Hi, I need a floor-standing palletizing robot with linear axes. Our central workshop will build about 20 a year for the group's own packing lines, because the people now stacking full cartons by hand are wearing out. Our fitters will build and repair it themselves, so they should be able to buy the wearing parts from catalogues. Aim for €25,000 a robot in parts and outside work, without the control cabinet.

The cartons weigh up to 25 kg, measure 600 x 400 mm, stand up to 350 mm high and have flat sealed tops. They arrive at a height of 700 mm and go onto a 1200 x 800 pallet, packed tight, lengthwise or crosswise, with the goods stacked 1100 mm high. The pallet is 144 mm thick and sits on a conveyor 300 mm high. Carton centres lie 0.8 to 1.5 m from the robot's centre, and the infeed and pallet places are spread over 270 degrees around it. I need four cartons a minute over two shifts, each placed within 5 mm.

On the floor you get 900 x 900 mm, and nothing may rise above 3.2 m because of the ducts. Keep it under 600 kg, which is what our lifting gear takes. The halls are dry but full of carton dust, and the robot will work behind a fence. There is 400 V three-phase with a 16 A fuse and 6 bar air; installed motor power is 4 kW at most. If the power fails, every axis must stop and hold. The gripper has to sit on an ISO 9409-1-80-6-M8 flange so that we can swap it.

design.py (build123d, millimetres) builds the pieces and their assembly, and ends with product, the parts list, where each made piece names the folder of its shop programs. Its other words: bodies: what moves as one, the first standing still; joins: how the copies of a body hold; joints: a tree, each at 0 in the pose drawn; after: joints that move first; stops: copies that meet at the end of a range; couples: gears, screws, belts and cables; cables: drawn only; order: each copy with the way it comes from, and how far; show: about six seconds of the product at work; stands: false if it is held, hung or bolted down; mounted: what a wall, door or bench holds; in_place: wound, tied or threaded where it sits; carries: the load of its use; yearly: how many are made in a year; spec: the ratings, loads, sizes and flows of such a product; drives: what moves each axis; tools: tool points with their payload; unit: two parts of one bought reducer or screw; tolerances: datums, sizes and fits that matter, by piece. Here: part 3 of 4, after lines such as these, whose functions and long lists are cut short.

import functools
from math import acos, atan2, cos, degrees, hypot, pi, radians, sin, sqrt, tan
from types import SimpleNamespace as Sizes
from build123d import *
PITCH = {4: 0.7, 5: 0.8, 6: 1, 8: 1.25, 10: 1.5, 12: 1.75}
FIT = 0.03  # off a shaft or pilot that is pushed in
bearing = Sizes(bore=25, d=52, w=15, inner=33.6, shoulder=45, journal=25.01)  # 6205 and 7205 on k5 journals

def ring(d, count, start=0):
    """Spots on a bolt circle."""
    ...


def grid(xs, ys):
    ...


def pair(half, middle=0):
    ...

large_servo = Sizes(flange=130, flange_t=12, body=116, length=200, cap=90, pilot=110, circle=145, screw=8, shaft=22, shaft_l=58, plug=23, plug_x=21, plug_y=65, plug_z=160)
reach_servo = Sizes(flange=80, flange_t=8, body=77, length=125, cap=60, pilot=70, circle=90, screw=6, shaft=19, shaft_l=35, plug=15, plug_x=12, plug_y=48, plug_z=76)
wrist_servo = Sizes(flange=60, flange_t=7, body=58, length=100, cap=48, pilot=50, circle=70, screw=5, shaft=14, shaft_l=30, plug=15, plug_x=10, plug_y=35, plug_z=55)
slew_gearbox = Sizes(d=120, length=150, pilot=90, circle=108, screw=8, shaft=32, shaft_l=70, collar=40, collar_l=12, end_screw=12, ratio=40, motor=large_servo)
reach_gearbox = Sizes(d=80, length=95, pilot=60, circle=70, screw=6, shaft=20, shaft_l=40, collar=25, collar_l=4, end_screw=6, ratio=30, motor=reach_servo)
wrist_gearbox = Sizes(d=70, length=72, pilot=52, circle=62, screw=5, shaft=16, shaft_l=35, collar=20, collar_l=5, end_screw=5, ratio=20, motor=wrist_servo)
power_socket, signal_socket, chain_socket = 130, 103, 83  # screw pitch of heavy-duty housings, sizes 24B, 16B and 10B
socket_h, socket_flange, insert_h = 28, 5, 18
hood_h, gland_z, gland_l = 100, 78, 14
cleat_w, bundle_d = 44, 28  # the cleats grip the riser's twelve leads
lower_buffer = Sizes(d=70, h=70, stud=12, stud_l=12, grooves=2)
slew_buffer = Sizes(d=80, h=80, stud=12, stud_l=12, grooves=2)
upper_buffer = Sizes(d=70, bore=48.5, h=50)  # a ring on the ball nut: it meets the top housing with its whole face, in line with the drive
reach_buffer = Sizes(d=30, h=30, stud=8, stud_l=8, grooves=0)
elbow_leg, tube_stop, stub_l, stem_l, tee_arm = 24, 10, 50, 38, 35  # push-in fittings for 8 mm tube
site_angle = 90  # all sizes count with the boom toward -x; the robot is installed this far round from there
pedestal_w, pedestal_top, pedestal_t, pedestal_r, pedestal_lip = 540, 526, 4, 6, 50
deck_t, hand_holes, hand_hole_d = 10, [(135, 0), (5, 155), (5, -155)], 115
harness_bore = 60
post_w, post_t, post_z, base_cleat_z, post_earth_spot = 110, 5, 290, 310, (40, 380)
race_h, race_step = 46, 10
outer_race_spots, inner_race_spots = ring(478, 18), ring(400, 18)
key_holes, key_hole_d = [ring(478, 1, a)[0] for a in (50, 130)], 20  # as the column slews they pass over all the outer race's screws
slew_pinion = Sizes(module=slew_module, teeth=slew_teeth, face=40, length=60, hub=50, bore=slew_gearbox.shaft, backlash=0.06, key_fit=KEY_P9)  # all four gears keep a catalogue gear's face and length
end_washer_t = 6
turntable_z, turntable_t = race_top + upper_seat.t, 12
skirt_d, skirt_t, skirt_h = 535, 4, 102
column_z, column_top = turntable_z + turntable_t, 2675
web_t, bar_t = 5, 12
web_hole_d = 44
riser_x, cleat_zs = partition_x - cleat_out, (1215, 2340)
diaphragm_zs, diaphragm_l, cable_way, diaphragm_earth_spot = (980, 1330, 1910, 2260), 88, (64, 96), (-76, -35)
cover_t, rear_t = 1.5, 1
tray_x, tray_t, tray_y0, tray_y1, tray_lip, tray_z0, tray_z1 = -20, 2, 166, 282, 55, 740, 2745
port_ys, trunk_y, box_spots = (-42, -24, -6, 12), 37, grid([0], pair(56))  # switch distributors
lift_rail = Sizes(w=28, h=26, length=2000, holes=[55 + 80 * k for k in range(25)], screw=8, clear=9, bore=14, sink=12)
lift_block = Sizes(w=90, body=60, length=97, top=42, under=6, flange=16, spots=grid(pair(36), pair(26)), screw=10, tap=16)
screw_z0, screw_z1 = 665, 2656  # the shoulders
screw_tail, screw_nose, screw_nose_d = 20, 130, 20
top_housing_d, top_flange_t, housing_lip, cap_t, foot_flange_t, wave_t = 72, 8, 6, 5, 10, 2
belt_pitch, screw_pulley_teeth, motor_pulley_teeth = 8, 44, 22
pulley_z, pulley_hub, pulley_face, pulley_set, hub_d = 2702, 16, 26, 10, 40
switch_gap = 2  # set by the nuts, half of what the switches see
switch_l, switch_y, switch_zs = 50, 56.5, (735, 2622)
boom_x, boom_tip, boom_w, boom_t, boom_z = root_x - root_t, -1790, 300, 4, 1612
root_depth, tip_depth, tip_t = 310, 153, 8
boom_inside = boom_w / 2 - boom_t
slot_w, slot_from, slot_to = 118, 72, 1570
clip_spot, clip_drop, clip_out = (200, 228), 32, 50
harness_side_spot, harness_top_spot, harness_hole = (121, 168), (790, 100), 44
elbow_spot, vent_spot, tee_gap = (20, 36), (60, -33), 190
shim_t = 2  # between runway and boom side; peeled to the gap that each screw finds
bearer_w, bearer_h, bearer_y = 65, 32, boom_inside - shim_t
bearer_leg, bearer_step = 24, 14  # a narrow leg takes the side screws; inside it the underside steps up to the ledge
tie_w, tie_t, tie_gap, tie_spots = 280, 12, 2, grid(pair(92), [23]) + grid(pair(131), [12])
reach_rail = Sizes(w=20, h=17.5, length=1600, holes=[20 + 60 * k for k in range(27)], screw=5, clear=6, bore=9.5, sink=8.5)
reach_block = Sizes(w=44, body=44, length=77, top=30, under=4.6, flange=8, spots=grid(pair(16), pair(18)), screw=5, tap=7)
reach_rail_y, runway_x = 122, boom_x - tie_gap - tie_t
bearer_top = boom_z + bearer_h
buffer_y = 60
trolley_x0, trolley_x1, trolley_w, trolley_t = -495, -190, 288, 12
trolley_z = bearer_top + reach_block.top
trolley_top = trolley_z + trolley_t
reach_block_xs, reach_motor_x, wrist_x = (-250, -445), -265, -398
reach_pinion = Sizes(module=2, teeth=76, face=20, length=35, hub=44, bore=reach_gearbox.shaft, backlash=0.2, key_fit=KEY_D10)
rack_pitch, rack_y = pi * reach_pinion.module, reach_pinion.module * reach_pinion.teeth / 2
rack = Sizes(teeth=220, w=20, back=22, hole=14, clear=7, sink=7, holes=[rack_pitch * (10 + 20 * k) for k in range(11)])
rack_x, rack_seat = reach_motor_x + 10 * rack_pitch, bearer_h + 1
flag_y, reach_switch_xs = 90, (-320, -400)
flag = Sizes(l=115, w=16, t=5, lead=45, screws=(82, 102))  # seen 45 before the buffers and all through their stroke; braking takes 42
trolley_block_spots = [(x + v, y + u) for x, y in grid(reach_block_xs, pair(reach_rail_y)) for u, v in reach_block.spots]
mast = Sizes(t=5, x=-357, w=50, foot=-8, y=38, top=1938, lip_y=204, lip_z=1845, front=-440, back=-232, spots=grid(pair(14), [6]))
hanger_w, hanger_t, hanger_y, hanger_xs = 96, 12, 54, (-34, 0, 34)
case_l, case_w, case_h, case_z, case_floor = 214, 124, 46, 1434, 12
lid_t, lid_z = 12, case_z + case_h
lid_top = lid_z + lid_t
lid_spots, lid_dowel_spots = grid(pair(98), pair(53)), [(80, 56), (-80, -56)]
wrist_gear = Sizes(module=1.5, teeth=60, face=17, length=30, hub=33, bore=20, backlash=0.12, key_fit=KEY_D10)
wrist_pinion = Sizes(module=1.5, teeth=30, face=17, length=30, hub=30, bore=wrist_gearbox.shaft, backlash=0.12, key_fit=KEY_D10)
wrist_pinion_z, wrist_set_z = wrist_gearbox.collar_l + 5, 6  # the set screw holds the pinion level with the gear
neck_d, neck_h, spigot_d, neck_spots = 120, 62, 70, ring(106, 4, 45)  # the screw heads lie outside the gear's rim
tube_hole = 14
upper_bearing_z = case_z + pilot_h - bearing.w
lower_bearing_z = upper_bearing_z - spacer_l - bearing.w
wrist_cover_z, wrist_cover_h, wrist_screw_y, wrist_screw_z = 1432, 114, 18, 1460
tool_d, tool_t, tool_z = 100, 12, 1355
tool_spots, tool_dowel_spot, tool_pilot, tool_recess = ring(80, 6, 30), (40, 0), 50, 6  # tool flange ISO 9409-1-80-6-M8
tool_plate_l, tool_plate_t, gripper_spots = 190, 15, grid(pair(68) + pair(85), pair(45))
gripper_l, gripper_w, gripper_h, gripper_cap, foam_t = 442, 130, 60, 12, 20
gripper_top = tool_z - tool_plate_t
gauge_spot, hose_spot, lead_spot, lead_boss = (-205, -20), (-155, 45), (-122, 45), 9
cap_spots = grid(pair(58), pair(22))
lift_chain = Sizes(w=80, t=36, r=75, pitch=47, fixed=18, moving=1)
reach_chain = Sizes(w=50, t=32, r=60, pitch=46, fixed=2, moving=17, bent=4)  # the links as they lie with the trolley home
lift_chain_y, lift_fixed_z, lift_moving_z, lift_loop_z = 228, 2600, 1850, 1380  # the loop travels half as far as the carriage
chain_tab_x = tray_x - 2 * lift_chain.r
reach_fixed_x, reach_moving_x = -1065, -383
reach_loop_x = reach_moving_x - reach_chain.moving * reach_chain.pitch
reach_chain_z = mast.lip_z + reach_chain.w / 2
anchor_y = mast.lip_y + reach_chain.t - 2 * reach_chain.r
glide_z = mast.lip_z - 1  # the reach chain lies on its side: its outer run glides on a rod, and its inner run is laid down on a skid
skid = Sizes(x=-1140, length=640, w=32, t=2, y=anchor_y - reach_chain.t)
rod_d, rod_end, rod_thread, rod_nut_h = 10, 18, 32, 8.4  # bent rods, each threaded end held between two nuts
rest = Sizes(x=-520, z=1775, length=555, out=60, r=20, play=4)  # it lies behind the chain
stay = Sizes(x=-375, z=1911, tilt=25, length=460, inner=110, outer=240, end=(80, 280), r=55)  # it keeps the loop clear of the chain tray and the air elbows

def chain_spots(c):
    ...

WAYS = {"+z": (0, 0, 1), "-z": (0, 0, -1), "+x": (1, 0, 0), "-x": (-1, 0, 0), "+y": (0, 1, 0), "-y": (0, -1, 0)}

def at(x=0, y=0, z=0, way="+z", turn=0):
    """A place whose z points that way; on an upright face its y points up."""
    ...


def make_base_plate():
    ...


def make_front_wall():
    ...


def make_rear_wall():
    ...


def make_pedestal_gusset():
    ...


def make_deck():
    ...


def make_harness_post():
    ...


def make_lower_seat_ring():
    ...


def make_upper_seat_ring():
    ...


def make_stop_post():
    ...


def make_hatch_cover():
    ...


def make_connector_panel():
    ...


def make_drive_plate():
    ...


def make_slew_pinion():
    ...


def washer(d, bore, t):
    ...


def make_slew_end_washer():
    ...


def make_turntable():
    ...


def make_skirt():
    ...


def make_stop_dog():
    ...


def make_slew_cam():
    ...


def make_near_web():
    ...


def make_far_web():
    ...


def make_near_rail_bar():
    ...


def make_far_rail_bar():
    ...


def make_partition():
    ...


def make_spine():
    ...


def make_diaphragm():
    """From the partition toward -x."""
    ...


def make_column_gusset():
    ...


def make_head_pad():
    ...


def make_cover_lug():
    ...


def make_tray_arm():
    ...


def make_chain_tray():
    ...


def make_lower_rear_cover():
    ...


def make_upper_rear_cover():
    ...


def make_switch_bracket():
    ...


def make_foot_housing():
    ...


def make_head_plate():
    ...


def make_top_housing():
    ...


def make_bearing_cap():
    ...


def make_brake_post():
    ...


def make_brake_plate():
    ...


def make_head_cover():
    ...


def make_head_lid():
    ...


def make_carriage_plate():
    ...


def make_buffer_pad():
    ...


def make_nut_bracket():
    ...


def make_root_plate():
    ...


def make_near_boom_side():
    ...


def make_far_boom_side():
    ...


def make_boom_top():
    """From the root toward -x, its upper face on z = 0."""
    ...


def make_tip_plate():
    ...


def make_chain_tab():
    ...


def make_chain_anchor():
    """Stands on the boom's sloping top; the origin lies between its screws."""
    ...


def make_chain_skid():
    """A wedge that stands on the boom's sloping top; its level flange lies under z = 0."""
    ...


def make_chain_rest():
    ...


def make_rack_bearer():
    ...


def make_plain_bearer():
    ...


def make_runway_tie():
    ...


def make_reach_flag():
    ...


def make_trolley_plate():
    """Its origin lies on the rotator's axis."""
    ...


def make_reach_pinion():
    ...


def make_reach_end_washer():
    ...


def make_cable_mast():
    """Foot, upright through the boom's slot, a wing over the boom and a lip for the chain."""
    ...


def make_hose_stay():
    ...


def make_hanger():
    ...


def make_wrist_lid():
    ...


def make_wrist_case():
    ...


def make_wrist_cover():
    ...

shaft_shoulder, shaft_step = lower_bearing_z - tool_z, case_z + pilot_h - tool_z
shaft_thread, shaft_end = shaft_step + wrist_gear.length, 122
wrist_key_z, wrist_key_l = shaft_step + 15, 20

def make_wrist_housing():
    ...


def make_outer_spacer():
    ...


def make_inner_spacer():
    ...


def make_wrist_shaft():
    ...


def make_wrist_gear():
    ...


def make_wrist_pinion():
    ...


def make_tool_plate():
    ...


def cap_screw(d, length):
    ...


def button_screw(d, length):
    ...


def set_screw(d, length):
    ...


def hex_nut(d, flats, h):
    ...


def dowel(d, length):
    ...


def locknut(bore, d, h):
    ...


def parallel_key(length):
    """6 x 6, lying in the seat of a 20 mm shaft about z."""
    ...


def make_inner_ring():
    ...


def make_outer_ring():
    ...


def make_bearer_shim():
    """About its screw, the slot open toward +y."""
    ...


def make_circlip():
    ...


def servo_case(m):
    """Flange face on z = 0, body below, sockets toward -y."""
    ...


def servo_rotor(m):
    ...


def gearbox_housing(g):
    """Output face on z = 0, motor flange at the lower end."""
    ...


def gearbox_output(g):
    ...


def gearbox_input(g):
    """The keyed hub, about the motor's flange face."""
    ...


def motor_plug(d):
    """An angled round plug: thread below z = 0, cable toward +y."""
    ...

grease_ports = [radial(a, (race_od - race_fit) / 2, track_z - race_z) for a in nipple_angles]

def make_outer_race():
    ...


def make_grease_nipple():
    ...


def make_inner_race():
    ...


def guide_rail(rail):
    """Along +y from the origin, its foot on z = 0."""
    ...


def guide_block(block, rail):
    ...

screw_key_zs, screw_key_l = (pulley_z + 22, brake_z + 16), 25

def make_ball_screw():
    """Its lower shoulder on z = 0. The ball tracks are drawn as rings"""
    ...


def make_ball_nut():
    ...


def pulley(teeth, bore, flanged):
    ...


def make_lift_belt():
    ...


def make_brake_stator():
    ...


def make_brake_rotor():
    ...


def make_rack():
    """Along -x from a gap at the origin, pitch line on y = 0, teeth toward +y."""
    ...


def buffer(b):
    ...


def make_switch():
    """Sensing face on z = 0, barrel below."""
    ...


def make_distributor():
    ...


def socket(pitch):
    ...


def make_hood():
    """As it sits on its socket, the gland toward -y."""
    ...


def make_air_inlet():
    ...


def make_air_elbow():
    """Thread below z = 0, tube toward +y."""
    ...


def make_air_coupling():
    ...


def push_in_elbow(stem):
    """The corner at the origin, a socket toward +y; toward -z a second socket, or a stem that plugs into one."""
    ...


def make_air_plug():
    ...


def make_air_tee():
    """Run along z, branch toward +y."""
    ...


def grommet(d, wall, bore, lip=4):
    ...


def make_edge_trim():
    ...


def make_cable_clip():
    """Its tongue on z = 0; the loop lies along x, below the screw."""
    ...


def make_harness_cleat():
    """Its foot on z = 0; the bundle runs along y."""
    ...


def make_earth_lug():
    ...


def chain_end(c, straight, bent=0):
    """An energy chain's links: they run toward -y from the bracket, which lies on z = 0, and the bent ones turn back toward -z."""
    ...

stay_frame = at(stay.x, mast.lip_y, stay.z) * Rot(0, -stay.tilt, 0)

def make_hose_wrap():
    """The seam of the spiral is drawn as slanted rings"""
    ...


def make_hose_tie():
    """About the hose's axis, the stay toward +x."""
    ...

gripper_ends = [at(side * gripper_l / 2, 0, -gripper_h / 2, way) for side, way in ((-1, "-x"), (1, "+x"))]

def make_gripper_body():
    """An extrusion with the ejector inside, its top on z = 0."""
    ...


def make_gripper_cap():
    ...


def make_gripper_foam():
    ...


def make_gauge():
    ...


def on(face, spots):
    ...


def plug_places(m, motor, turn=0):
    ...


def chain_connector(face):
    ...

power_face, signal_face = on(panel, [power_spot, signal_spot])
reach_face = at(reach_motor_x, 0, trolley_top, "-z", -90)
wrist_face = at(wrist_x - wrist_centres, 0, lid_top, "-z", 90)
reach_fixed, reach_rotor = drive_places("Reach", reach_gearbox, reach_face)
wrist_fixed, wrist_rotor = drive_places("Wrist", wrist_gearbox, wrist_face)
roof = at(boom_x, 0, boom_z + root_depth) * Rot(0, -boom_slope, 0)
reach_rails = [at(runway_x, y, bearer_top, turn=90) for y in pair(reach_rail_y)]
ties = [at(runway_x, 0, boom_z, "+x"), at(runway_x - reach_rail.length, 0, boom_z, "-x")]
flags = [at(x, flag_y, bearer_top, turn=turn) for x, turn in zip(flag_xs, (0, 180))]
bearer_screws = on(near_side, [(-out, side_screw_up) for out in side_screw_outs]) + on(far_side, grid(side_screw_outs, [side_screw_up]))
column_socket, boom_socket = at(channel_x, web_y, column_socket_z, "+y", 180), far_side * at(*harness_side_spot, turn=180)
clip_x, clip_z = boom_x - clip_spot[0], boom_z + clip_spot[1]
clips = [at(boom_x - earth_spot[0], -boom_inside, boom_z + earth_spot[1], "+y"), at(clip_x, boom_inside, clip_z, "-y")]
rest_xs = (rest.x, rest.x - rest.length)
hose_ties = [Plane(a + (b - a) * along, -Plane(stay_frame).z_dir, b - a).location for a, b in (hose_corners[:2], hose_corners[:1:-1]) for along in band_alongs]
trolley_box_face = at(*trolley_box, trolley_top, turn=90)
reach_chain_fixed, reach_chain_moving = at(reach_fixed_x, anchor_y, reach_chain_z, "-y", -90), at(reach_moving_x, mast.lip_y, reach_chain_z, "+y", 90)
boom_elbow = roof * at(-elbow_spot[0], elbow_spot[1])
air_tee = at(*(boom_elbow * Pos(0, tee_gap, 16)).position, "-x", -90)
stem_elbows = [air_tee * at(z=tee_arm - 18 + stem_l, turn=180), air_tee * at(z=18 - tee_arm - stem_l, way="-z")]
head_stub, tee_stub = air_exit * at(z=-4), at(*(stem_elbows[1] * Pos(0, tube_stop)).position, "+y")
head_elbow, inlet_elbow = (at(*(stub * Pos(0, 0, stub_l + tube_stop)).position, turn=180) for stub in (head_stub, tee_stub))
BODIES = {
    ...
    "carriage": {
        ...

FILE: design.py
        "Chain skid": [at(skid.x, skid.y, glide_z)],
        "Chain rest": [at(rest.x, boom_w / 2, rest.z)],
        "Rod nut": [at(x, y, rest.z, way) for y, way in ((boom_w / 2, "+y"), (boom_inside, "-y")) for x in rest_xs],
        "Edge trim": [roof * at(-(slot_from + slot_to) / 2)],
        "Grommet": [roof * at(-harness_top_spot[0], harness_top_spot[1])],
        **chain_connector(boom_socket),
        "Earth lug": clips[:1],
        "Cable clip": clips[1:],
        "Clip screw": [p * at(z=-boom_t, way="-z") for p in clips],
        "Toothed washer": [p * at(z=2) for p in clips],
        "Clip nut": [p * at(z=2.8) for p in clips],
        "Boom elbow": [boom_elbow],
        "Air tube": [boom_elbow * at(0, 12, 16, "+y")],
        "Air coupling": [boom_elbow * at(z=-boom_t, way="-z", turn=30)],
        "Air tee": [air_tee],
        "Stem elbow": stem_elbows,
        "Air plug": [stem_elbows[0] * at(0, tube_stop + 18, way="+y")],
        "Air stub": [tee_stub],
        "Union elbow": [inlet_elbow],
        "Reach buffer": [at(x, y, trolley_z + trolley_t / 2, way) for x, way in ((boom_x, "-x"), (boom_tip + tip_t, "+x")) for y in pair(buffer_y)],
        "Rack bearer": [at(runway_x, -bearer_y, boom_z)],
        "Plain bearer": [at(runway_x, bearer_y, boom_z)],
        "Runway tie": ties,
        "Tie screw": [p for tie in ties for p in on(tie * at(z=tie_t - 6.5), tie_spots)],
        "Bearer shim": [p * at(z=-boom_t - shim_t) for p in bearer_screws],
        "Bearer screw": bearer_screws,
        "Reach rail": reach_rails,
        "Reach rail screw": [p for rail in reach_rails for p in on(rail * at(z=reach_rail.h - reach_rail.sink), grid([0], reach_rail.holes))],
        "Rack": [at(rack_x, -rack_y, boom_z + rack_seat)],
        "Rack screw": [at(rack_x - s, -rack_y - rack.hole, boom_z + rack_seat + rack.w - rack.sink) for s in rack.holes],
        "Reach flag": flags,
        "Flag screw": [p for strip in flags for p in on(strip * at(z=flag.t), grid(flag.screws, [0]))],
    },
    "trolley": {
        "Reach block": [at(x, y, bearer_top, turn=90) for y in pair(reach_rail_y) for x in reach_block_xs],
        "Trolley plate": [at(wrist_x, 0, trolley_z)],
        "Reach block screw": on(at(z=trolley_top - 5.5), trolley_block_spots),
        **reach_fixed,
        "Reach gearbox screw": on(reach_face * at(z=trolley_t), ring(reach_gearbox.circle, 4, 45)),
        "Reach plug": plug_places(reach_servo, reach_fixed["Reach servo"][0], 180),
        "Reach switch": [at(x, flag_y, bearer_top + flag.t + switch_gap, "-z") for x in reach_switch_xs],
        "Reach switch nut": on(at(z=trolley_top), grid(reach_switch_xs, [flag_y])),
        "Trolley distributor": [trolley_box_face],
        "Trolley distributor screw": on(trolley_box_face * at(z=16), box_spots),
        "Cable mast": [at(mast.x, 0, trolley_top)],
        "Mast screw": on(at(mast.x, 0, trolley_top + mast.t), mast.spots),
        "Hose stay": [stay_frame],
        "Rod nut": [at(stay.x, y, stay.z, way) for y, way in ((mast.lip_y, "+y"), (mast.lip_y - mast.t, "-y"))],
        "Hose wrap": [at()],
        "Hose tie": hose_ties,
        "Reach chain end": [reach_chain_moving],
        "Mast chain screw": on(reach_chain_moving * at(z=3), chain_spots(reach_chain)),
        "Hanger": [at(wrist_x, y + hanger_t / 2, (trolley_z + lid_top) / 2, "-y") for y in pair(hanger_y)],
        "Upper hanger screw": on(at(wrist_x, 0, trolley_top), grid(hanger_xs, pair(hanger_y))),
        "Lower hanger screw": on(at(wrist_x, 0, lid_z + 6.5, "-z"), grid(hanger_xs, pair(hanger_y))),
        "Wrist lid": [at(wrist_x, 0, lid_z)],
        "Lid screw": on(at(wrist_x, 0, lid_top), lid_spots),
        "Lid dowel": on(at(wrist_x, 0, lid_top - 20), lid_dowel_spots),
        **wrist_fixed,
        "Wrist gearbox screw": on(wrist_face * at(z=lid_t), ring(wrist_gearbox.circle, 4, 45)),
        "Wrist plug": plug_places(wrist_servo, wrist_fixed["Wrist servo"][0], 180),
        "Wrist case": [at(wrist_x, 0, case_z)],
        "Wrist cover": [at(wrist_x, 0, wrist_cover_z, turn=a) for a in (0, 180)],
        "Wrist cover screw": [at(wrist_x + side * (case_l / 2 + cover_t), y, wrist_screw_z, way) for side, way in ((-1, "-x"), (1, "+x")) for y in pair(wrist_screw_y)],
        "Wrist housing": [at(wrist_x, 0, case_z)],
        "Wrist housing screw": on(at(wrist_x, 0, case_z + case_floor), neck_spots),
        "Wrist bearing outer": [at(wrist_x, 0, z) for z in (lower_bearing_z, upper_bearing_z)],
        "Outer spacer": [at(wrist_x, 0, lower_bearing_z + bearing.w)],
    },
    "reach pinion": {
        "Reach output": [reach_face],
        "Reach pinion": [reach_face * at(z=reach_gearbox.collar_l)],
        "Reach end washer": [reach_face * at(z=reach_gearbox.collar_l + reach_pinion.length)],
        "Reach end screw": [reach_face * at(z=reach_gearbox.collar_l + reach_pinion.length + end_washer_t)],
    },
    "reach rotor": reach_rotor,
    "wrist pinion": {
        "Wrist output": [wrist_face],
        "Wrist pinion": [wrist_face * at(z=wrist_pinion_z)],
        "Wrist set screw": [wrist_face * at(FIT / 2 - wrist_gearbox.shaft / 2 - 8, 0, wrist_pinion_z + wrist_set_z, "-x")],
    },
    "wrist rotor": wrist_rotor,
    "gripper": {
        "Wrist shaft": [at(wrist_x, 0, tool_z)],
        "Wrist bearing inner": [at(wrist_x, 0, z) for z in (lower_bearing_z, upper_bearing_z)],
        "Inner spacer": [at(wrist_x, 0, lower_bearing_z + bearing.w)],
        "Wrist key": [at(wrist_x, 0, tool_z + wrist_key_z)],
        "Wrist gear": [at(wrist_x, 0, tool_z + shaft_step)],
        "Wrist locknut": [at(wrist_x, 0, tool_z + shaft_thread)],
        "Tool plate": [at(wrist_x, 0, gripper_top)],
        "Tool screw": on(at(wrist_x, 0, gripper_top + 8.5, "-z"), tool_spots),
        "Tool dowel": on(at(wrist_x, 0, tool_z - 10), [tool_dowel_spot]),
        "Gripper body": [at(wrist_x, 0, gripper_top)],
        "Gripper cap": [at(wrist_x, 0, gripper_top) * end for end in gripper_ends],
        "Gripper cap screw": [p for end in gripper_ends for p in on(at(wrist_x, 0, gripper_top) * end * at(z=gripper_cap), cap_spots)],
        "Gripper foam": [at(wrist_x, 0, gripper_top - gripper_h - foam_t)],
        "Gripper screw": on(at(wrist_x, 0, tool_z), gripper_spots),
        "Gauge": on(at(wrist_x, 0, gripper_top), [gauge_spot]),
        "Gripper elbow": on(at(wrist_x, 0, gripper_top), [hose_spot]),
        "Gripper plug": on(at(wrist_x, 0, gripper_top + lead_boss), [lead_spot]),
    },
}
COPIES = {}  # piece: [(body, place), ...], in the order of their numbers
for body, members in BODIES.items():
    for piece, places in members.items():
        COPIES.setdefault(piece, []).extend((body, place) for place in places)

CAP_SCREWS = {
    "Drive plate screw": (10, 20), "Slew gearbox screw": (8, 20), "Slew servo screw": (8, 25), "Slew end screw": (12, 25), "Outer race screw": (12, 50), "Inner race screw": (12, 40),
    "Socket screw": (4, 10), "Cleat screw": (5, 16), "Lift rail screw": (8, 25), "Foot housing screw": (6, 20), "Head screw": (12, 35), "Lift servo screw": (8, 45), "Bearing cap screw": (6, 25),
    "Post screw": (6, 70), "Brake screw": (5, 45), "Head cover screw": (6, 12), "Column distributor screw": (4, 25), "Lift block screw": (10, 20), "Nut bracket screw": (8, 25),
    "Ball nut screw": (8, 30), "Root screw": (12, 30), "Reach rail screw": (5, 20), "Rack screw": (6, 25), "Flag screw": (5, 16), "Reach block screw": (5, 12),
    "Reach servo screw": (6, 20), "Reach gearbox screw": (6, 20), "Reach end screw": (6, 16), "Trolley distributor screw": (4, 25), "Mast screw": (5, 16), "Upper hanger screw": (6, 25),
    "Lower hanger screw": (6, 16), "Lid screw": (5, 25), "Wrist servo screw": (5, 16), "Wrist gearbox screw": (5, 20), "Wrist housing screw": (6, 25), "Tool screw": (8, 16), "Gripper screw": (6, 25),
    "Buffer pad screw": (8, 25), "Tie screw": (6, 20),
}
BUTTON_SCREWS = {
    "Panel screw": (4, 8), "Bracket screw": (4, 10), "Rear cover screw": (5, 10), "Tray screw": (5, 8), "Lift chain bolt": (5, 12), "Chain tab screw": (5, 8),
    "Chain anchor screw": (5, 8), "Mast chain screw": (5, 8), "Clip screw": (8, 16), "Earth screw": (8, 12), "Bearer screw": (8, 20), "Wrist cover screw": (4, 10), "Gripper cap screw": (4, 20),
}
PATCHED = (  # short screws on thin work come with a locking patch on the thread
    "Panel screw", "Bracket screw", "Rear cover screw", "Head cover screw", "Wrist cover screw", "Tray screw", "Lift chain bolt", "Chain tab screw", "Chain anchor screw", "Mast chain screw",
    "Bearer screw", "Slew end screw", "Reach end screw",
)
site = Rot(0, 0, site_angle)


def installed(v):
    """A point or a direction, as it lies once the robot is installed."""
    return [round(c, 9) + 0.0 for c in Vector(v).rotate(Axis.Z, site_angle)]


def placed(piece, shape):
    return [site * place * shape for _, place in COPIES[piece]]


def screws(piece):
    return placed(piece, cap_screw(*CAP_SCREWS[piece]) if piece in CAP_SCREWS else button_screw(*BUTTON_SCREWS[piece]))


if __name__ == "__main__":
    assembly = Compound(children=[
        *placed("Base plate", make_base_plate()),  # Base plate
        *placed("Front wall", make_front_wall()),  # Front wall
        *placed("Rear wall", make_rear_wall()),  # Rear wall
        *placed("Pedestal gusset", make_pedestal_gusset()),  # Pedestal gusset
        *placed("Deck", make_deck()),  # Deck
        *placed("Lower seat ring", make_lower_seat_ring()),  # Lower seat ring
        *placed("Harness post", make_harness_post()),  # Harness post
        *placed("Stop post", make_stop_post()),  # Stop post
        *placed("Slew buffer", buffer(slew_buffer)),  # Slew buffer
        *placed("Slew switch", make_switch()),  # Slew switch
        *placed("Slew switch nut", hex_nut(12, 18, 6)),  # Slew switch nut
        *placed("Deck grommet", grommet(harness_bore, deck_t, harness_bore - 6)),  # Deck grommet
        *placed("Earth washer", washer(15, 8.4, 0.8)),  # Earth washer
        *placed("Earth terminal", make_earth_lug()),  # Earth terminal
        *screws("Earth screw"),  # Earth screw
        *placed("Drive plate", make_drive_plate()),  # Drive plate
        *screws("Drive plate screw"),  # Drive plate screw
        *placed("Drive dowel", dowel(10, 20)),  # Drive dowel
        *screws("Slew gearbox screw"),  # Slew gearbox screw
        *placed("Slew gearbox", gearbox_housing(slew_gearbox)),  # Slew gearbox
        *placed("Slew servo", servo_case(large_servo)),  # Slew servo
        *screws("Slew servo screw"),  # Slew servo screw
        *placed("Slew plug", motor_plug(large_servo.plug)),  # Slew plug
        *placed("Outer race", make_outer_race()),  # Outer race
        *screws("Outer race screw"),  # Outer race screw
        *placed("Grease nipple", make_grease_nipple()),  # Grease nipple
        *placed("Hatch cover", make_hatch_cover()),  # Hatch cover
        *placed("Connector panel", make_connector_panel()),  # Connector panel
        *screws("Panel screw"),  # Panel screw
        *placed("Power socket", socket(power_socket)),  # Power socket
        *placed("Signal socket", socket(signal_socket)),  # Signal socket
        *screws("Socket screw"),  # Socket screw
        *placed("Air inlet", make_air_inlet()),  # Air inlet
        *placed("Air inlet nut", hex_nut(20, 24, 6)),  # Air inlet nut
        *placed("Slew output", gearbox_output(slew_gearbox)),  # Slew output
        *placed("Slew pinion", make_slew_pinion()),  # Slew pinion
        *placed("Slew end washer", make_slew_end_washer()),  # Slew end washer
        *screws("Slew end screw"),  # Slew end screw
        *placed("Slew input", gearbox_input(slew_gearbox)),  # Slew input
        *placed("Slew rotor", servo_rotor(large_servo)),  # Slew rotor
        *placed("Inner race", make_inner_race()),  # Inner race
        *screws("Inner race screw"),  # Inner race screw
        *placed("Upper seat ring", make_upper_seat_ring()),  # Upper seat ring
        *placed("Turntable", make_turntable()),  # Turntable
        *placed("Skirt", make_skirt()),  # Skirt
        *placed("Stop dog", make_stop_dog()),  # Stop dog
        *placed("Slew cam", make_slew_cam()),  # Slew cam
        *placed("Table plug", grommet(key_hole_d, turntable_t, 0)),  # Table plug
        *placed("Skirt plug", grommet(key_hole_d, skirt_t, 0)),  # Skirt plug
        *placed("Near web", make_near_web()),  # Near web
        *placed("Far web", make_far_web()),  # Far web
        *placed("Near rail bar", make_near_rail_bar()),  # Near rail bar
        *placed("Far rail bar", make_far_rail_bar()),  # Far rail bar

        *placed("Partition", make_partition()),  # Partition
        *placed("Spine", make_spine()),  # Spine
        *placed("Diaphragm", make_diaphragm()),  # Diaphragm
        *placed("Harness cleat", make_harness_cleat()),  # Harness cleat
        *screws("Cleat screw"),  # Cleat screw
        *placed("Harness grommet", grommet(harness_bore, turntable_t, harness_bore - 6, lip=1.5)),  # Harness grommet
        *placed("Web grommet", grommet(tube_hole, web_t, 9)),  # Web grommet
        *placed("Lead grommet", grommet(web_hole_d, web_t, web_hole_d - 4, lip=0.8)),  # Lead grommet
        *placed("Chain socket", socket(chain_socket)),  # Chain socket
        *placed("Chain hood", make_hood()),  # Chain hood
        *placed("Column gusset", make_column_gusset()),  # Column gusset
        *placed("Head pad", make_head_pad()),  # Head pad
        *placed("Cover lug", make_cover_lug()),  # Cover lug
        *placed("Tray arm", make_tray_arm()),  # Tray arm
        *placed("Lift rail", guide_rail(lift_rail)),  # Lift rail
        *screws("Lift rail screw"),  # Lift rail screw
        *placed("Lower buffer", buffer(lower_buffer)),  # Lower buffer
        *placed("Foot housing", make_foot_housing()),  # Foot housing
        *screws("Foot housing screw"),  # Foot housing screw
        *placed("Wave spring", washer(51.5, 44, wave_t)),  # Wave spring
        *placed("Foot bearing outer", make_outer_ring()),  # Foot bearing outer
        *placed("Switch bracket", make_switch_bracket()),  # Switch bracket
        *screws("Bracket screw"),  # Bracket screw
        *placed("Lift switch", make_switch()),  # Lift switch
        *placed("Lift switch nut", hex_nut(12, 18, 6)),  # Lift switch nut
        *placed("Head plate", make_head_plate()),  # Head plate
        *screws("Head screw"),  # Head screw
        *placed("Head dowel", dowel(8, 32)),  # Head dowel
        *placed("Lift servo", servo_case(large_servo)),  # Lift servo
        *screws("Lift servo screw"),  # Lift servo screw
        *placed("Lift servo washer", washer(16, 8.4, 1.6)),  # Lift servo washer
        *placed("Lift servo nut", hex_nut(8, 13, 6.8)),  # Lift servo nut
        *placed("Lift plug", motor_plug(large_servo.plug)),  # Lift plug
        *placed("Top housing", make_top_housing()),  # Top housing
        *placed("Top bearing outer", make_outer_ring()),  # Top bearing outer
        *placed("Bearing cap", make_bearing_cap()),  # Bearing cap
        *screws("Bearing cap screw"),  # Bearing cap screw
        *placed("Lift belt", make_lift_belt()),  # Lift belt
        *placed("Brake post", make_brake_post()),  # Brake post
        *placed("Brake plate", make_brake_plate()),  # Brake plate
        *screws("Post screw"),  # Post screw
        *placed("Brake stator", make_brake_stator()),  # Brake stator
        *screws("Brake screw"),  # Brake screw
        *placed("Head cover", make_head_cover()),  # Head cover
        *placed("Tube grommet", grommet(tube_hole, cover_t, 7.8)),  # Tube grommet
        *placed("Air stub", washer(8, 6, stub_l)),  # Air stub
        *placed("Union elbow", push_in_elbow(stem=False)),  # Union elbow
        *placed("Head lid", make_head_lid()),  # Head lid
        *screws("Head cover screw"),  # Head cover screw
        *placed("Column distributor", make_distributor()),  # Column distributor
        *screws("Column distributor screw"),  # Column distributor screw
        *placed("Lower rear cover", make_lower_rear_cover()),  # Lower rear cover
        *placed("Upper rear cover", make_upper_rear_cover()),  # Upper rear cover
        *screws("Rear cover screw"),  # Rear cover screw
        *placed("Blanking grommet", grommet(20, rear_t, 0)),  # Blanking grommet
        *placed("Chain tray", make_chain_tray()),  # Chain tray
        *screws("Tray screw"),  # Tray screw
        *placed("Lift chain", chain_end(lift_chain, lift_chain.fixed)),  # Lift chain
        *screws("Lift chain bolt"),  # Lift chain bolt
        *placed("Lift chain nut", hex_nut(5, 8, 4.7)),  # Lift chain nut
        *placed("Ball screw", make_ball_screw()),  # Ball screw
        *placed("Foot bearing inner", make_inner_ring()),  # Foot bearing inner
        *placed("Circlip", make_circlip()),  # Circlip
        *placed("Top bearing inner", make_inner_ring()),  # Top bearing inner
        *placed("Lift locknut", locknut(25, 38, 7)),  # Lift locknut
        *placed("Lift key", parallel_key(screw_key_l)),  # Lift key
        *placed("Large pulley", pulley(screw_pulley_teeth, screw_nose_d, flanged=False)),  # Large pulley
        *placed("Pulley set screw", set_screw(5, 8)),  # Pulley set screw
        *placed("Brake rotor", make_brake_rotor()),  # Brake rotor
        *placed("Lift rotor", servo_rotor(large_servo)),  # Lift rotor
        *placed("Small pulley", pulley(motor_pulley_teeth, large_servo.shaft, flanged=True)),  # Small pulley
        *placed("Lift block", guide_block(lift_block, lift_rail)),  # Lift block
        *placed("Carriage plate", make_carriage_plate()),  # Carriage plate
        *screws("Lift block screw"),  # Lift block screw
        *placed("Buffer pad", make_buffer_pad()),  # Buffer pad
        *screws("Buffer pad screw"),  # Buffer pad screw
        *placed("Nut bracket", make_nut_bracket()),  # Nut bracket
        *screws("Nut bracket screw"),  # Nut bracket screw
        *placed("Ball nut", make_ball_nut()),  # Ball nut
        *screws("Ball nut screw"),  # Ball nut screw
        *placed("Upper buffer", washer(upper_buffer.d, upper_buffer.bore, upper_buffer.h)),  # Upper buffer
        *placed("Root plate", make_root_plate()),  # Root plate
        *screws("Root screw"),  # Root screw
        *placed("Root dowel", dowel(10, 30)),  # Root dowel
        *placed("Near boom side", make_near_boom_side()),  # Near boom side
        *placed("Far boom side", make_far_boom_side()),  # Far boom side
        *placed("Boom top", make_boom_top()),  # Boom top
        *placed("Tip plate", make_tip_plate()),  # Tip plate
        *placed("Chain tab", make_chain_tab()),  # Chain tab
        *placed("Lift chain end", chain_end(lift_chain, lift_chain.moving)),  # Lift chain end
        *screws("Chain tab screw"),  # Chain tab screw
        *placed("Chain anchor", make_chain_anchor()),  # Chain anchor
        *placed("Reach chain", chain_end(reach_chain, reach_chain.fixed)),  # Reach chain
        *screws("Chain anchor screw"),  # Chain anchor screw
        *placed("Chain skid", make_chain_skid()),  # Chain skid
        *placed("Chain rest", make_chain_rest()),  # Chain rest
        *placed("Rod nut", hex_nut(rod_d, 16, rod_nut_h)),  # Rod nut
        *placed("Edge trim", make_edge_trim()),  # Edge trim
        *placed("Grommet", grommet(harness_hole, boom_t, harness_hole - 6)),  # Grommet
        *placed("Earth lug", make_earth_lug()),  # Earth lug
        *placed("Cable clip", make_cable_clip()),  # Cable clip
        *screws("Clip screw"),  # Clip screw
        *placed("Toothed washer", washer(15, 8.4, 0.8)),  # Toothed washer
        *placed("Clip nut", hex_nut(8, 13, 6.8)),  # Clip nut
        *placed("Boom elbow", make_air_elbow()),  # Boom elbow
        *placed("Air tube", washer(8, 6, tee_gap - 26)),  # Air tube
        *placed("Air coupling", make_air_coupling()),  # Air coupling
        *placed("Air tee", make_air_tee()),  # Air tee
        *placed("Stem elbow", push_in_elbow(stem=True)),  # Stem elbow
        *placed("Air plug", make_air_plug()),  # Air plug
        *placed("Reach buffer", buffer(reach_buffer)),  # Reach buffer
        *placed("Rack bearer", make_rack_bearer()),  # Rack bearer
        *placed("Plain bearer", make_plain_bearer()),  # Plain bearer
        *placed("Runway tie", make_runway_tie()),  # Runway tie
        *screws("Tie screw"),  # Tie screw
        *placed("Bearer shim", make_bearer_shim()),  # Bearer shim
        *screws("Bearer screw"),  # Bearer screw
        *placed("Reach rail", guide_rail(reach_rail)),  # Reach rail
        *screws("Reach rail screw"),  # Reach rail screw
        *placed("Rack", make_rack()),  # Rack
        *screws("Rack screw"),  # Rack screw
        *placed("Reach flag", make_reach_flag()),  # Reach flag
        *screws("Flag screw"),  # Flag screw
        *placed("Reach block", guide_block(reach_block, reach_rail)),  # Reach block
        *placed("Trolley plate", make_trolley_plate()),  # Trolley plate
        *screws("Reach block screw"),  # Reach block screw
        *placed("Reach gearbox", gearbox_housing(reach_gearbox)),  # Reach gearbox
        *placed("Reach servo", servo_case(reach_servo)),  # Reach servo
        *screws("Reach servo screw"),  # Reach servo screw
        *screws("Reach gearbox screw"),  # Reach gearbox screw
        *placed("Reach plug", motor_plug(reach_servo.plug)),  # Reach plug
        *placed("Reach switch", make_switch()),  # Reach switch
        *placed("Reach switch nut", hex_nut(12, 18, 6)),  # Reach switch nut
        *placed("Trolley distributor", make_distributor()),  # Trolley distributor
        *screws("Trolley distributor screw"),  # Trolley distributor screw
        *placed("Cable mast", make_cable_mast()),  # Cable mast
        *screws("Mast screw"),  # Mast screw
        *placed("Hose stay", make_hose_stay()),  # Hose stay
        *placed("Hose wrap", make_hose_wrap()),  # Hose wrap
        *placed("Hose tie", make_hose_tie()),  # Hose tie
        *placed("Reach chain end", chain_end(reach_chain, reach_chain.moving, reach_chain.bent)),  # Reach chain end
        *screws("Mast chain screw"),  # Mast chain screw
        *placed("Hanger", make_hanger()),  # Hanger
        *screws("Upper hanger screw"),  # Upper hanger screw
        *screws("Lower hanger screw"),  # Lower hanger screw
        *placed("Wrist lid", make_wrist_lid()),  # Wrist lid
        *screws("Lid screw"),  # Lid screw
        *placed("Lid dowel", dowel(4, 20)),  # Lid dowel
        *placed("Wrist gearbox", gearbox_housing(wrist_gearbox)),  # Wrist gearbox
        *placed("Wrist servo", servo_case(wrist_servo)),  # Wrist servo
        *screws("Wrist servo screw"),  # Wrist servo screw
        *screws("Wrist gearbox screw"),  # Wrist gearbox screw
        *placed("Wrist plug", motor_plug(wrist_servo.plug)),  # Wrist plug
        *placed("Wrist case", make_wrist_case()),  # Wrist case
        *placed("Wrist cover", make_wrist_cover()),  # Wrist cover
        *screws("Wrist cover screw"),  # Wrist cover screw
        *placed("Wrist housing", make_wrist_housing()),  # Wrist housing
        *screws("Wrist housing screw"),  # Wrist housing screw
        *placed("Wrist bearing outer", make_outer_ring()),  # Wrist bearing outer
        *placed("Outer spacer", make_outer_spacer()),  # Outer spacer
        *placed("Reach output", gearbox_output(reach_gearbox)),  # Reach output
        *placed("Reach pinion", make_reach_pinion()),  # Reach pinion
        *placed("Reach end washer", make_reach_end_washer()),  # Reach end washer
        *screws("Reach end screw"),  # Reach end screw
        *placed("Reach input", gearbox_input(reach_gearbox)),  # Reach input
        *placed("Reach rotor", servo_rotor(reach_servo)),  # Reach rotor
        *placed("Wrist output", gearbox_output(wrist_gearbox)),  # Wrist output
        *placed("Wrist pinion", make_wrist_pinion()),  # Wrist pinion
        *placed("Wrist set screw", set_screw(5, 8)),  # Wrist set screw
        *placed("Wrist input", gearbox_input(wrist_gearbox)),  # Wrist input
        *placed("Wrist rotor", servo_rotor(wrist_servo)),  # Wrist rotor
        *placed("Wrist shaft", make_wrist_shaft()),  # Wrist shaft
        *placed("Wrist bearing inner", make_inner_ring()),  # Wrist bearing inner
        *placed("Inner spacer", make_inner_spacer()),  # Inner spacer
        *placed("Wrist key", parallel_key(wrist_key_l)),  # Wrist key
        *placed("Wrist gear", make_wrist_gear()),  # Wrist gear
        *placed("Wrist locknut", locknut(20, 32, 6)),  # Wrist locknut
        *placed("Tool plate", make_tool_plate()),  # Tool plate
        *screws("Tool screw"),  # Tool screw
        *placed("Tool dowel", dowel(8, 20)),  # Tool dowel
        *placed("Gripper body", make_gripper_body()),  # Gripper body
        *placed("Gripper cap", make_gripper_cap()),  # Gripper cap
        *screws("Gripper cap screw"),  # Gripper cap screw
        *placed("Gripper foam", make_gripper_foam()),  # Gripper foam
        *screws("Gripper screw"),  # Gripper screw
        *placed("Gauge", make_gauge()),  # Gauge
        *placed("Gripper elbow", make_air_elbow()),  # Gripper elbow
        *placed("Gripper plug", motor_plug(12)),  # Gripper plug
    ])


# ================================================================ product
STEEL, S355, SHEET, ALU, C45 = "mild steel S235", "structural steel S355", "steel DC01", "aluminium 6061-T6", "steel C45"
WHITE, ZINC, BLACK, RUBBER = "#eceef0 paint", "zinc steel", "blackened steel", "black rubber"
MADE = {
    (STEEL, WHITE): ["Base plate", "Front wall", "Rear wall", "Pedestal gusset", "Deck", "Lower seat ring", "Harness post", "Stop post", "Connector panel", "Upper seat ring", "Turntable", "Skirt",
                     "Stop dog", "Slew cam", "Near web", "Far web", "Near rail bar", "Far rail bar", "Partition", "Spine", "Diaphragm", "Column gusset", "Head pad", "Cover lug", "Tray arm",
                     "Root plate", "Near boom side", "Far boom side", "Boom top", "Tip plate", "Chain tab", "Chain anchor"],
    (SHEET, WHITE): ["Hatch cover", "Head cover", "Head lid", "Lower rear cover", "Upper rear cover", "Chain tray", "Wrist cover", "Chain skid"],
    (S355, "#b9bab8 paint"): ["Cable mast"],
    (SHEET, ZINC): ["Switch bracket"],
    (STEEL, ZINC): ["Drive plate", "Slew end washer", "Reach end washer", "Brake plate", "Brake post", "Reach flag"],
    (STEEL, BLACK): ["Carriage plate", "Buffer pad", "Nut bracket", "Outer spacer", "Inner spacer", "Chain rest", "Hose stay"],
    (C45, BLACK): ["Foot housing", "Top housing", "Bearing cap", "Wrist shaft"],
    (ALU, WHITE): ["Head plate", "Rack bearer", "Plain bearer", "Runway tie", "Wrist case"],
    (ALU, "black anodised aluminium"): ["Trolley plate", "Hanger", "Wrist lid"],
    (ALU, "aluminium"): ["Wrist housing"],
    (ALU, "blue anodised aluminium"): ["Tool plate"],
}


def tapped(face, spots, d, depth, pitch=None, male=False):
    """Threads that run from a face inward."""
    return [{"male": male, "d": d, "pitch": pitch or PITCH[d], "from": list(p.position), "to": list((p * Pos(0, 0, -depth)).position)} for p in on(face, spots)]


def stud(d, length, pitch=None, z=0):
    return tapped(at(z=z), [(0, 0)], d, length, pitch, male=True)


def hub_thread(bore):
    return tapped(at(0, -hub_d / 2, pulley_set, "-y"), [(0, 0)], 5, (hub_d - bore) / 2)


def bought(name, finish, grams, threads=(), material="steel"):
    return {"bought": name, "finish": finish, "material": material, "grams": grams, **({"threads": threads} if threads else {})}


def servo_pieces(name, m, label, grams):
    sockets = tapped(at(0, -m.plug_y, -m.plug_z, "-y"), grid(pair(m.plug_x), [0]), m.plug, 9, 1)
    return {f"{name} servo": bought(label, "black paint", 0.8 * grams, sockets, "aluminium"), f"{name} rotor": bought(label, "steel", 0.2 * grams),
            f"{name} plug": bought(f"angled keyed plug M{m.plug}", "nickel", 4 * m.plug, stud(m.plug, 8, 1), "zinc")}


def gearbox_pieces(name, g, grams, output):
    m, label = g.motor, f"planetary gearbox, size {g.d}, {g.ratio}:1, {output}"
    flanges = tapped(at(), ring(g.circle, 4, 45), g.screw, 2 * g.screw) + tapped(at(z=-g.length, way="-z"), ring(m.circle, 4, 45), m.screw, 3 * m.screw)
    return {f"{name} gearbox": bought(label, "black paint", 0.7 * grams, flanges), f"{name} input": bought(label, "steel", 0.05 * grams),
            f"{name} output": bought(label, "steel", 0.25 * grams, tapped(at(z=g.shaft_l), [(0, 0)], g.end_screw, 2.5 * g.end_screw))}


LARGE_SERVO = "AC servo motor 400 V 1500 W, 4.8 Nm, 3000 rpm, with brake and absolute encoder"
SLEWING_RING = "four-point slewing ring bearing 510, sealed, inner gear m4 z90"
BALL_SCREW = "ball screw 32 x 20 C7, two starts, ends machined, with flanged nut"
BRAKE = "spring-applied holding brake 24 V 25 W, 15 Nm"
GRIPPER = "vacuum area gripper 442 x 130 with ejector, 24 V valves and vacuum switch"
CHAIN_CONNECTOR = "heavy-duty modular connector size 10B, 12 poles at 400 V and 25 for signals + PE, keyed, bulkhead housing with hood"
LIFT_GUIDE, REACH_GUIDE = "linear guide size 30, rail with flanged ball blocks", "linear guide size 20, rail with ball blocks"
PIECES = {
    **{n: {"folder": n.lower().replace(" ", "_"), "material": material, "finish": finish} for (material, finish), names in MADE.items() for n in names},
    **{n: {"bought": f"ISO4762 M{d}x{length}"} for n, (d, length) in CAP_SCREWS.items()},
    **{n: {"bought": f"ISO7380 M{d}x{length}"} for n, (d, length) in BUTTON_SCREWS.items()},
    **{n: {"bought": size} for size, names in {
        "ISO4035 M12x1": ["Slew switch nut", "Lift switch nut", "Reach switch nut"], "ISO4032 M8": ["Lift servo nut", "Clip nut"], "ISO4032 M5": ["Lift chain nut"], "ISO4032 M10": ["Rod nut"],
        "ISO7089 M8": ["Lift servo washer"], "ISO2338 10x20": ["Drive dowel"],
        "ISO4026 M5x8": ["Pulley set screw", "Wrist set screw"], "ISO2338 8x32": ["Head dowel"], "ISO2338 10x30": ["Root dowel"], "ISO2338 4x20": ["Lid dowel"], "ISO2338 8x20": ["Tool dowel"],
        "BEARING 6205": ["Foot bearing outer", "Foot bearing inner", "Wrist bearing outer", "Wrist bearing inner"]}.items() for n in names},
    **servo_pieces("Slew", large_servo, LARGE_SERVO, 8500),
    **servo_pieces("Lift", large_servo, LARGE_SERVO, 8500),
    **servo_pieces("Reach", reach_servo, "AC servo motor 400 V 750 W, 2.4 Nm, 3000 rpm, with brake and absolute encoder", 3200),
    **servo_pieces("Wrist", wrist_servo, "AC servo motor 400 V 200 W, 0.64 Nm, 3000 rpm, with brake and absolute encoder", 1300),
    **gearbox_pieces("Slew", slew_gearbox, 8000, "reinforced output, 9000 N radial"),  # the mesh gives 5900 N at peak, 7800 N if the brake falls at speed
    **gearbox_pieces("Reach", reach_gearbox, 2600, "750 N radial"),
    **gearbox_pieces("Wrist", wrist_gearbox, 1800, "1700 N radial"),
    "Outer race": bought(SLEWING_RING, BLACK, 17000, [t for face in grease_ports for t in tapped(face, [(0, 0)], 8, 10, 1)]),
    "Inner race": bought(SLEWING_RING, BLACK, 15000, tapped(at(z=race_h), inner_race_spots, 12, 26)),
    "Lift rail": bought(LIFT_GUIDE, "steel", 8900),
    "Lift block": bought(LIFT_GUIDE, "steel", 1090, tapped(at(z=lift_block.top), lift_block.spots, lift_block.screw, lift_block.tap)),
    "Reach rail": bought(REACH_GUIDE, "steel", 3500),
    "Reach block": bought(REACH_GUIDE, "steel", 300, tapped(at(z=reach_block.top), reach_block.spots, reach_block.screw, reach_block.tap)),
    "Ball screw": bought(BALL_SCREW, "steel", 12000, stud(25, 16, 1.5, pulley_z - screw_z0)),
    "Ball nut": bought(BALL_SCREW, BLACK, 950),
    "Top bearing outer": bought("angular contact bearing 7205, 25 x 52 x 15, sealed", "steel", 85),
    "Top bearing inner": bought("angular contact bearing 7205, 25 x 52 x 15, sealed", "steel", 45),
    "Circlip": bought("circlip DIN 471 25", BLACK, 2, material="spring steel") | {"flexible": True},
    "Lift locknut": bought("self-locking slotted nut M25x1.5", "steel", 25, tapped(at(z=7), [(0, 0)], 25, 7, 1.5)),
    "Wrist locknut": bought("self-locking slotted nut M20x1", "steel", 19, tapped(at(z=6), [(0, 0)], 20, 6, 1)),
    "Lift key": bought("parallel key DIN 6885 A 6 x 6 x 25", "steel", 7),
    "Wrist key": bought("parallel key DIN 6885 A 6 x 6 x 20", "steel", 5),
    "Large pulley": bought("timing pulley HTD 44-8M-20, bore 20 with keyway", BLACK, 1850, hub_thread(screw_nose_d)),
    "Small pulley": bought("timing pulley HTD 22-8M-20, bore 22 with keyway", BLACK, 480, hub_thread(large_servo.shaft)),
    "Lift belt": bought("timing belt HTD 544-8M-20", RUBBER, 60, material="rubber"),
    "Brake stator": bought(BRAKE, BLACK, 1500),
    "Brake rotor": bought(BRAKE, "steel", 200),
    "Rack": bought("rack module 2, 20 x 24, hardened", BLACK, 4600),
    **{n: bought(f"spur gear module {g.module}, {g.teeth} teeth, {steel}, hub turned to {g.hub}, bore {g.bore} with {work}", BLACK, grams, threads) for n, g, steel, work, grams, threads in (
        ("Slew pinion", slew_pinion, "C45 with hardened teeth", "keyway P9", 1160, ()),
        ("Reach pinion", reach_pinion, "C45", "keyway D10, six holes of 24 drilled", 2500, ()),
        ("Wrist pinion", wrist_pinion, "C45 with hardened teeth", "keyway D10 and M5 for a set screw", 230,
         tapped(at(-wrist_pinion.hub / 2, way="-x"), [(0, wrist_set_z)], 5, (wrist_pinion.hub - wrist_pinion.bore) / 2)),
        ("Wrist gear", wrist_gear, "C45 with hardened teeth", "keyway D10", 850, ()))},
    **{n: bought("energy chain 80 x 36, R75", "black plastic", grams, material="PA6") for n, grams in (("Lift chain", 810), ("Lift chain end", 50))},
    **{n: bought("energy chain 50 x 32, R60", "black plastic", grams, material="PA6") for n, grams in (("Reach chain", 50), ("Reach chain end", 530))},
    "Hose wrap": bought("spiral wrap 32", "black plastic", 225, material="HDPE") | {"flexible": True},
    "Hose tie": bought("cable tie 4.8 x 200", "black plastic", 1, material="PA6"),
    "Wave spring": bought("wave spring for a 52 mm bearing, free height 3.5", BLACK, 4, material="spring steel"),  # drawn as a plain ring of its fitted height
    **{n: bought("ring terminal M8, earth", "tin", 4, material="copper") for n in ("Earth lug", "Earth terminal")},
    **{f"{axis} switch": bought("inductive proximity sensor M12x1, 24 V, range 4 mm", "nickel", 25, stud(12, switch_l - 4, 1, -4), "brass") for axis in ("Slew", "Lift", "Reach")},
    **{f"{place} distributor": bought("sensor distributor box 24 V, four M12 sockets of two signals each, 12-pole M16 trunk outlet", "dark grey plastic", 110, material="PA6") for place in ("Column", "Trolley")},
    **{f"{name} buffer": bought(f"{kind} buffer {b.d} x {b.h} with M{b.stud} stud, {joules} J", RUBBER, grams, stud(b.stud, b.stud_l), "rubber") for name, kind, b, joules, grams in (
        ("Slew", "cellular polyurethane", slew_buffer, 600, 400), ("Lower", "cellular polyurethane", lower_buffer, 400, 280), ("Reach", "rubber", reach_buffer, 20, 35))},
    **{n: bought(label, "#8394a0 paint", grams, material="aluminium") for n, label, grams in (
        ("Power socket", "heavy-duty connector size 24B, 24 poles + PE, 500 V 16 A, keyed, in bulkhead housing", 260),
        ("Signal socket", "heavy-duty connector size 16B, 72 poles + PE, keyed, in bulkhead housing", 210),
        ("Chain socket", CHAIN_CONNECTOR, 170), ("Chain hood", CHAIN_CONNECTOR, 270))},
    "Gripper plug": bought("angled keyed plug M12, five poles", "black plastic", 15, stud(12, 8, 1), "PA6"),
    "Upper buffer": bought("polyurethane ring buffer 70 x 48.5 x 50, 80 Shore A, 150 J in 20 mm", RUBBER, 120, material="rubber"),
    "Grease nipple": bought("flush grease nipple DIN 3405 A M8x1", ZINC, 3, stud(8, 6, 1)),
    "Bearer shim": bought("slotted laminated shim 35 x 30 x 3 for M8, layers of 0.05", "steel", 14),
    **{n: bought(f"push-in {kind} elbow, 8 mm tube", "dark grey plastic", 12, material="PA6") for n, kind in (("Union elbow", "union"), ("Stem elbow", "stem"))},
    "Air inlet": bought("bulkhead union G1/4 to 8 mm tube", "nickel", 60, tapped(at(z=14), [(0, 0)], 13.157, 12, 1.337) + stud(20, 18, 1), "brass"),
    "Air inlet nut": bought("bulkhead nut M20x1", "nickel", 10, tapped(at(z=6), [(0, 0)], 20, 6, 1), "brass"),
    **{n: bought("push-in elbow M10x1, 8 mm tube", "dark grey plastic", 20, stud(10, 12, 1), "brass") for n in ("Boom elbow", "Gripper elbow")},
    **{n: bought("polyamide air tube 8 x 6", "#2f8fd8 plastic", grams, material="PA6") for n, grams in (("Air tube", 4), ("Air stub", 1))},
    "Air coupling": bought("push-in female coupling M10x1, 8 mm tube", "nickel", 18, tapped(at(z=9), [(0, 0)], 10, 9, 1), "brass"),
    "Air plug": bought("push-in blanking stem, 8 mm", "dark grey plastic", 2, material="PA6"),
    "Air tee": bought("push-in tee, 8 mm tube", "dark grey plastic", 20, material="PA6"),
    **{n: bought(f"rubber grommet {d}", RUBBER, grams, material="rubber") for d, grams, names in (
        (harness_bore, 12, ["Harness grommet", "Deck grommet"]), (harness_hole, 6, ["Grommet"]), (web_hole_d, 5, ["Lead grommet"]), (tube_hole, 2, ["Web grommet", "Tube grommet"])) for n in names},
    "Harness cleat": bought(f"cable clamp for a bundle of {bundle_d}", "black plastic", 35, material="PA6"),
    **{n: bought("toothed lock washer DIN 6798 A 8.4", ZINC, 1) for n in ("Toothed washer", "Earth washer")},  # on bare metal; drawn without teeth
    **{n: bought("blind rubber grommet 20", RUBBER, grams, material="rubber") for n, grams in (("Blanking grommet", 3), ("Skirt plug", 4), ("Table plug", 7))},
    "Edge trim": bought("rubber edge clip profile for 4 mm", "dark grey rubber", 150, material="rubber"),
    "Cable clip": bought("stand-off cable clip 30", "black plastic", 8, material="PA6"),
    "Gripper body": bought(GRIPPER, "aluminium", 2400, [*tapped(at(), gripper_spots, 6, 14), *tapped(at(), [gauge_spot, hose_spot], 10, 12, 1), *tapped(at(z=lead_boss), [lead_spot], 12, lead_boss, 1),
                                                        *(t for end in gripper_ends for t in tapped(end, cap_spots, 4, 10))], "aluminium"),
    "Gripper cap": bought(GRIPPER, "#27418c plastic", 90, material="PA6"),
    "Gripper foam": bought(GRIPPER, "black foam", 120, material="foam"),
    "Gauge": bought("vacuum gauge 40, M10x1", "white plastic", 60, stud(10, 8, 1), "brass"),
}
PIECES["Root screw"]["finish"] = BLACK
for patched in PATCHED:
    PIECES[patched]["bought"] += " with thread lock patch"
for bright in ("Lift rail screw", "Head cover screw", "Bracket screw", "Cleat screw", "Rear cover screw", "Bearer screw", "Clip screw", "Gripper screw", "Gripper cap screw"):
    PIECES[bright]["finish"] = ZINC


def copies(*names):
    """All copies of the pieces named; a name with a number stands for itself."""
    return [c for n in names for c in ([f"{n}-{k + 1}" for k in range(len(COPIES[n]))] if n in COPIES else [n])]


def joined(how, piece, *others):
    return [[a, b, how] for a in copies(piece) for b in copies(*others)]


def put(way, travel, *names):
    """way: a name in WAYS, or a place along whose z the pieces come."""
    return {"put": copies(*names), "from": installed(WAYS[way] if isinstance(way, str) else Plane(way).z_dir), "travel": travel}


def steered(moves, *names):
    """moves: straight ones, from the piece's place outward."""
    return {"put": copies(*names), "path": [installed(move) for move in moves]}


def first(*names):
    return {"put": copies(*names)}


def group(name, *steps):
    return {"group": name, "steps": list(steps)}


def gearbox(name):
    return f"{name} gearbox", f"{name} output", f"{name} input"


def spindle(name, carrier, place):
    return {"name": name, "type": "hinge", "on": carrier, "moves": name, "at": installed(place.position), "axis": WAYS["+z"]}


def bearer_tolerances(side):
    """The holes for rail and rack are tapped in one set-up on the long mill."""
    spots = [(-s, side * (reach_rail_y - bearer_y)) for s in reach_rail.holes]
    spots += [(rack_x - runway_x - s, bearer_y - rack_y - rack.hole) for s in rack.holes if side < 0]
    return {"datums": [[-50, -side * 20, bearer_h], [-50, 0, bearer_step], [0, -side * 5, 5]], "features": [{"at": [x, y, bearer_h - 5], "position": 0.3} for x, y in spots]}


# ---------------------------------------------------------------- harness
POWER, SIGNAL, EARTH, AIR = "dark grey plastic", "grey plastic", "#9ab825 plastic", "#2f8fd8 plastic"


def via(body, x, y, z, way):
    return [body, installed((x, y, z)), installed(Vector(WAYS.get(way, way)).normalized())]


def leaving(body, place):
    return via(body, *place.position, tuple(Plane(place).z_dir))


def entering(body, place):
    return leaving(body, place * at(way="-z"))


def cable(d, finish, *through):
    return {"d": d, "finish": finish, "through": list(through)}


def lane(stations, spot):
    """One line of a bundle. A station is body, centre, direction and the way in which the spot's x counts."""
    frames = [(body, Plane(centre, WAYS[across], WAYS.get(way, way))) for body, centre, way, across in stations]
    return [leaving(body, frame.location * Pos(*spot)) for body, frame in frames]


def contact(face, row):
    """On the back of a socket's insert."""
    return face * at(0, 8 * row - 24, -insert_h, "-z")


def power(row):
    return leaving("base", contact(power_face, row))


def signal(row):
    return leaving("base", contact(signal_face, row))


def gland(face):
    return tuple((face * Pos(0, 5 - chain_socket / 2 - gland_l, gland_z)).position)


def plug_end(name, k, m):
    body, place = COPIES[name][k]
    return entering(body, place * at(0, 2.3 * m.plug, 1.15 * m.plug, "+y"))


def switch_tail(name, k=0):
    body, place = COPIES[name][k]
    return leaving(body, place * at(z=-switch_l, way="-z"))


def port(face, y):
    return face * at(0, y, 26)


def trunk(d, finish, start, k, *onward):
    """Three lengths: up the column, from hood to hood through the lift chain, and on from the boom's socket."""
    return [cable(d, finish, start, *lane(RISER, BUNDLE[k]), entering("column", contact(column_socket, k - 1))),
            cable(d, finish, *lane(CHAIN_SET, LANES[k])),
            cable(d, finish, leaving("carriage", contact(boom_socket, k)), *onward)]


fixed_x, moving_x = tray_x - lift_chain.t / 2, chain_tab_x - lift_chain.t / 2
fixed_y, moving_y = anchor_y - reach_chain.t / 2, mast.lip_y + reach_chain.t / 2
TWIST = [  # free between two cleats, 170 degrees a metre; laid straight in mid-range, but drawn straight here
    ("base", (75, 45, 190), (-5, -3, 0), "+z"),
    ("base", (0, 0, base_cleat_z), "+z", "+x"),
    ("base", (0, 0, pedestal_top), "+z", "+x"),
    ("column", (riser_x / 2, 0, column_z), "+z", "+x"),
    ("column", (riser_x, 0, diaphragm_zs[0]), "+z", "+x"),
    ("column", (riser_x, 0, cleat_zs[0]), "+z", "+x"),
]
RISER = [*TWIST, ("column", (riser_x, 0, cleat_zs[1] + 10), "+z", "+x")]
LIFT_ROLL = [
    ("column", (fixed_x, lift_chain_y, lift_fixed_z - lift_chain.fixed * lift_chain.pitch), "-z", "+x"),
    ("column", (fixed_x, lift_chain_y, lift_loop_z), "-z", "+x"),
    ("column", (fixed_x - lift_chain.r, lift_chain_y, lift_loop_z - lift_chain.r), "-x", "-z"),
    ("column", (moving_x, lift_chain_y, lift_loop_z), "+z", "-x"),
    ("carriage", (moving_x, lift_chain_y, lift_moving_z - lift_chain.moving * lift_chain.pitch), "+z", "-x"),
]
REACH_ROLL = [  # the loop is drawn riding with the trolley, and this stretch grows; in truth the loop travels half as far
    ("carriage", (reach_fixed_x - reach_chain.fixed * reach_chain.pitch, fixed_y, reach_chain_z), "-x", "+y"),
    ("trolley", (reach_loop_x, fixed_y, reach_chain_z), "-x", "+y"),
]
LIFT_RUN = [("column", (fixed_x, lift_chain_y, lift_fixed_z - 5), "-z", "+x"), *LIFT_ROLL, ("carriage", (moving_x, lift_chain_y, lift_moving_z), "+z", "-x")]
arch_r = (moving_x - gland(boom_socket)[0]) / 2
CHAIN_SET = [
    ("column", gland(column_socket), "+z", "+x"),
    ("column", (fixed_x, 135, 2595), "+z", "+x"),
    ("column", (fixed_x, 180, 2642), "+y", "+x"),
    *LIFT_RUN,
    ("carriage", (moving_x - arch_r, lift_chain_y, lift_moving_z + arch_r), "-x", "-z"),
    ("carriage", gland(boom_socket), "-z", "+x"),
]
TO_MAST = [
    ("carriage", (clip_x, boom_inside - clip_out, clip_z - clip_drop), "-x", "+y"),
    ("carriage", (-850, harness_top_spot[1], 1785), "-x", "+y"),
    ("carriage", tuple((roof * Pos(-harness_top_spot[0], harness_top_spot[1], -2)).position), (-1, 0, 2), "+y"),
    ("carriage", (reach_fixed_x, fixed_y, reach_chain_z), "-x", "+y"),
    *REACH_ROLL,
    ("trolley", (reach_loop_x - reach_chain.r + 4, fixed_y + reach_chain.r, reach_chain_z), "+y", "+x"),
    ("trolley", (reach_loop_x, moving_y, reach_chain_z), "+x", "-y"),
    ("trolley", (reach_moving_x, moving_y, reach_chain_z), "+x", "-y"),
]
TO_TROLLEY = [
    *TO_MAST,
    ("trolley", (-322, moving_y, 1925), "+z", "-y"),
    ("trolley", (-312, 165, 1978), "-y", "-z"),
    ("trolley", (-325, 70, 1960), (-1, -2, 0), "-z"),
]
LANES = [(0, 0)] + ring(17, 6, 30)
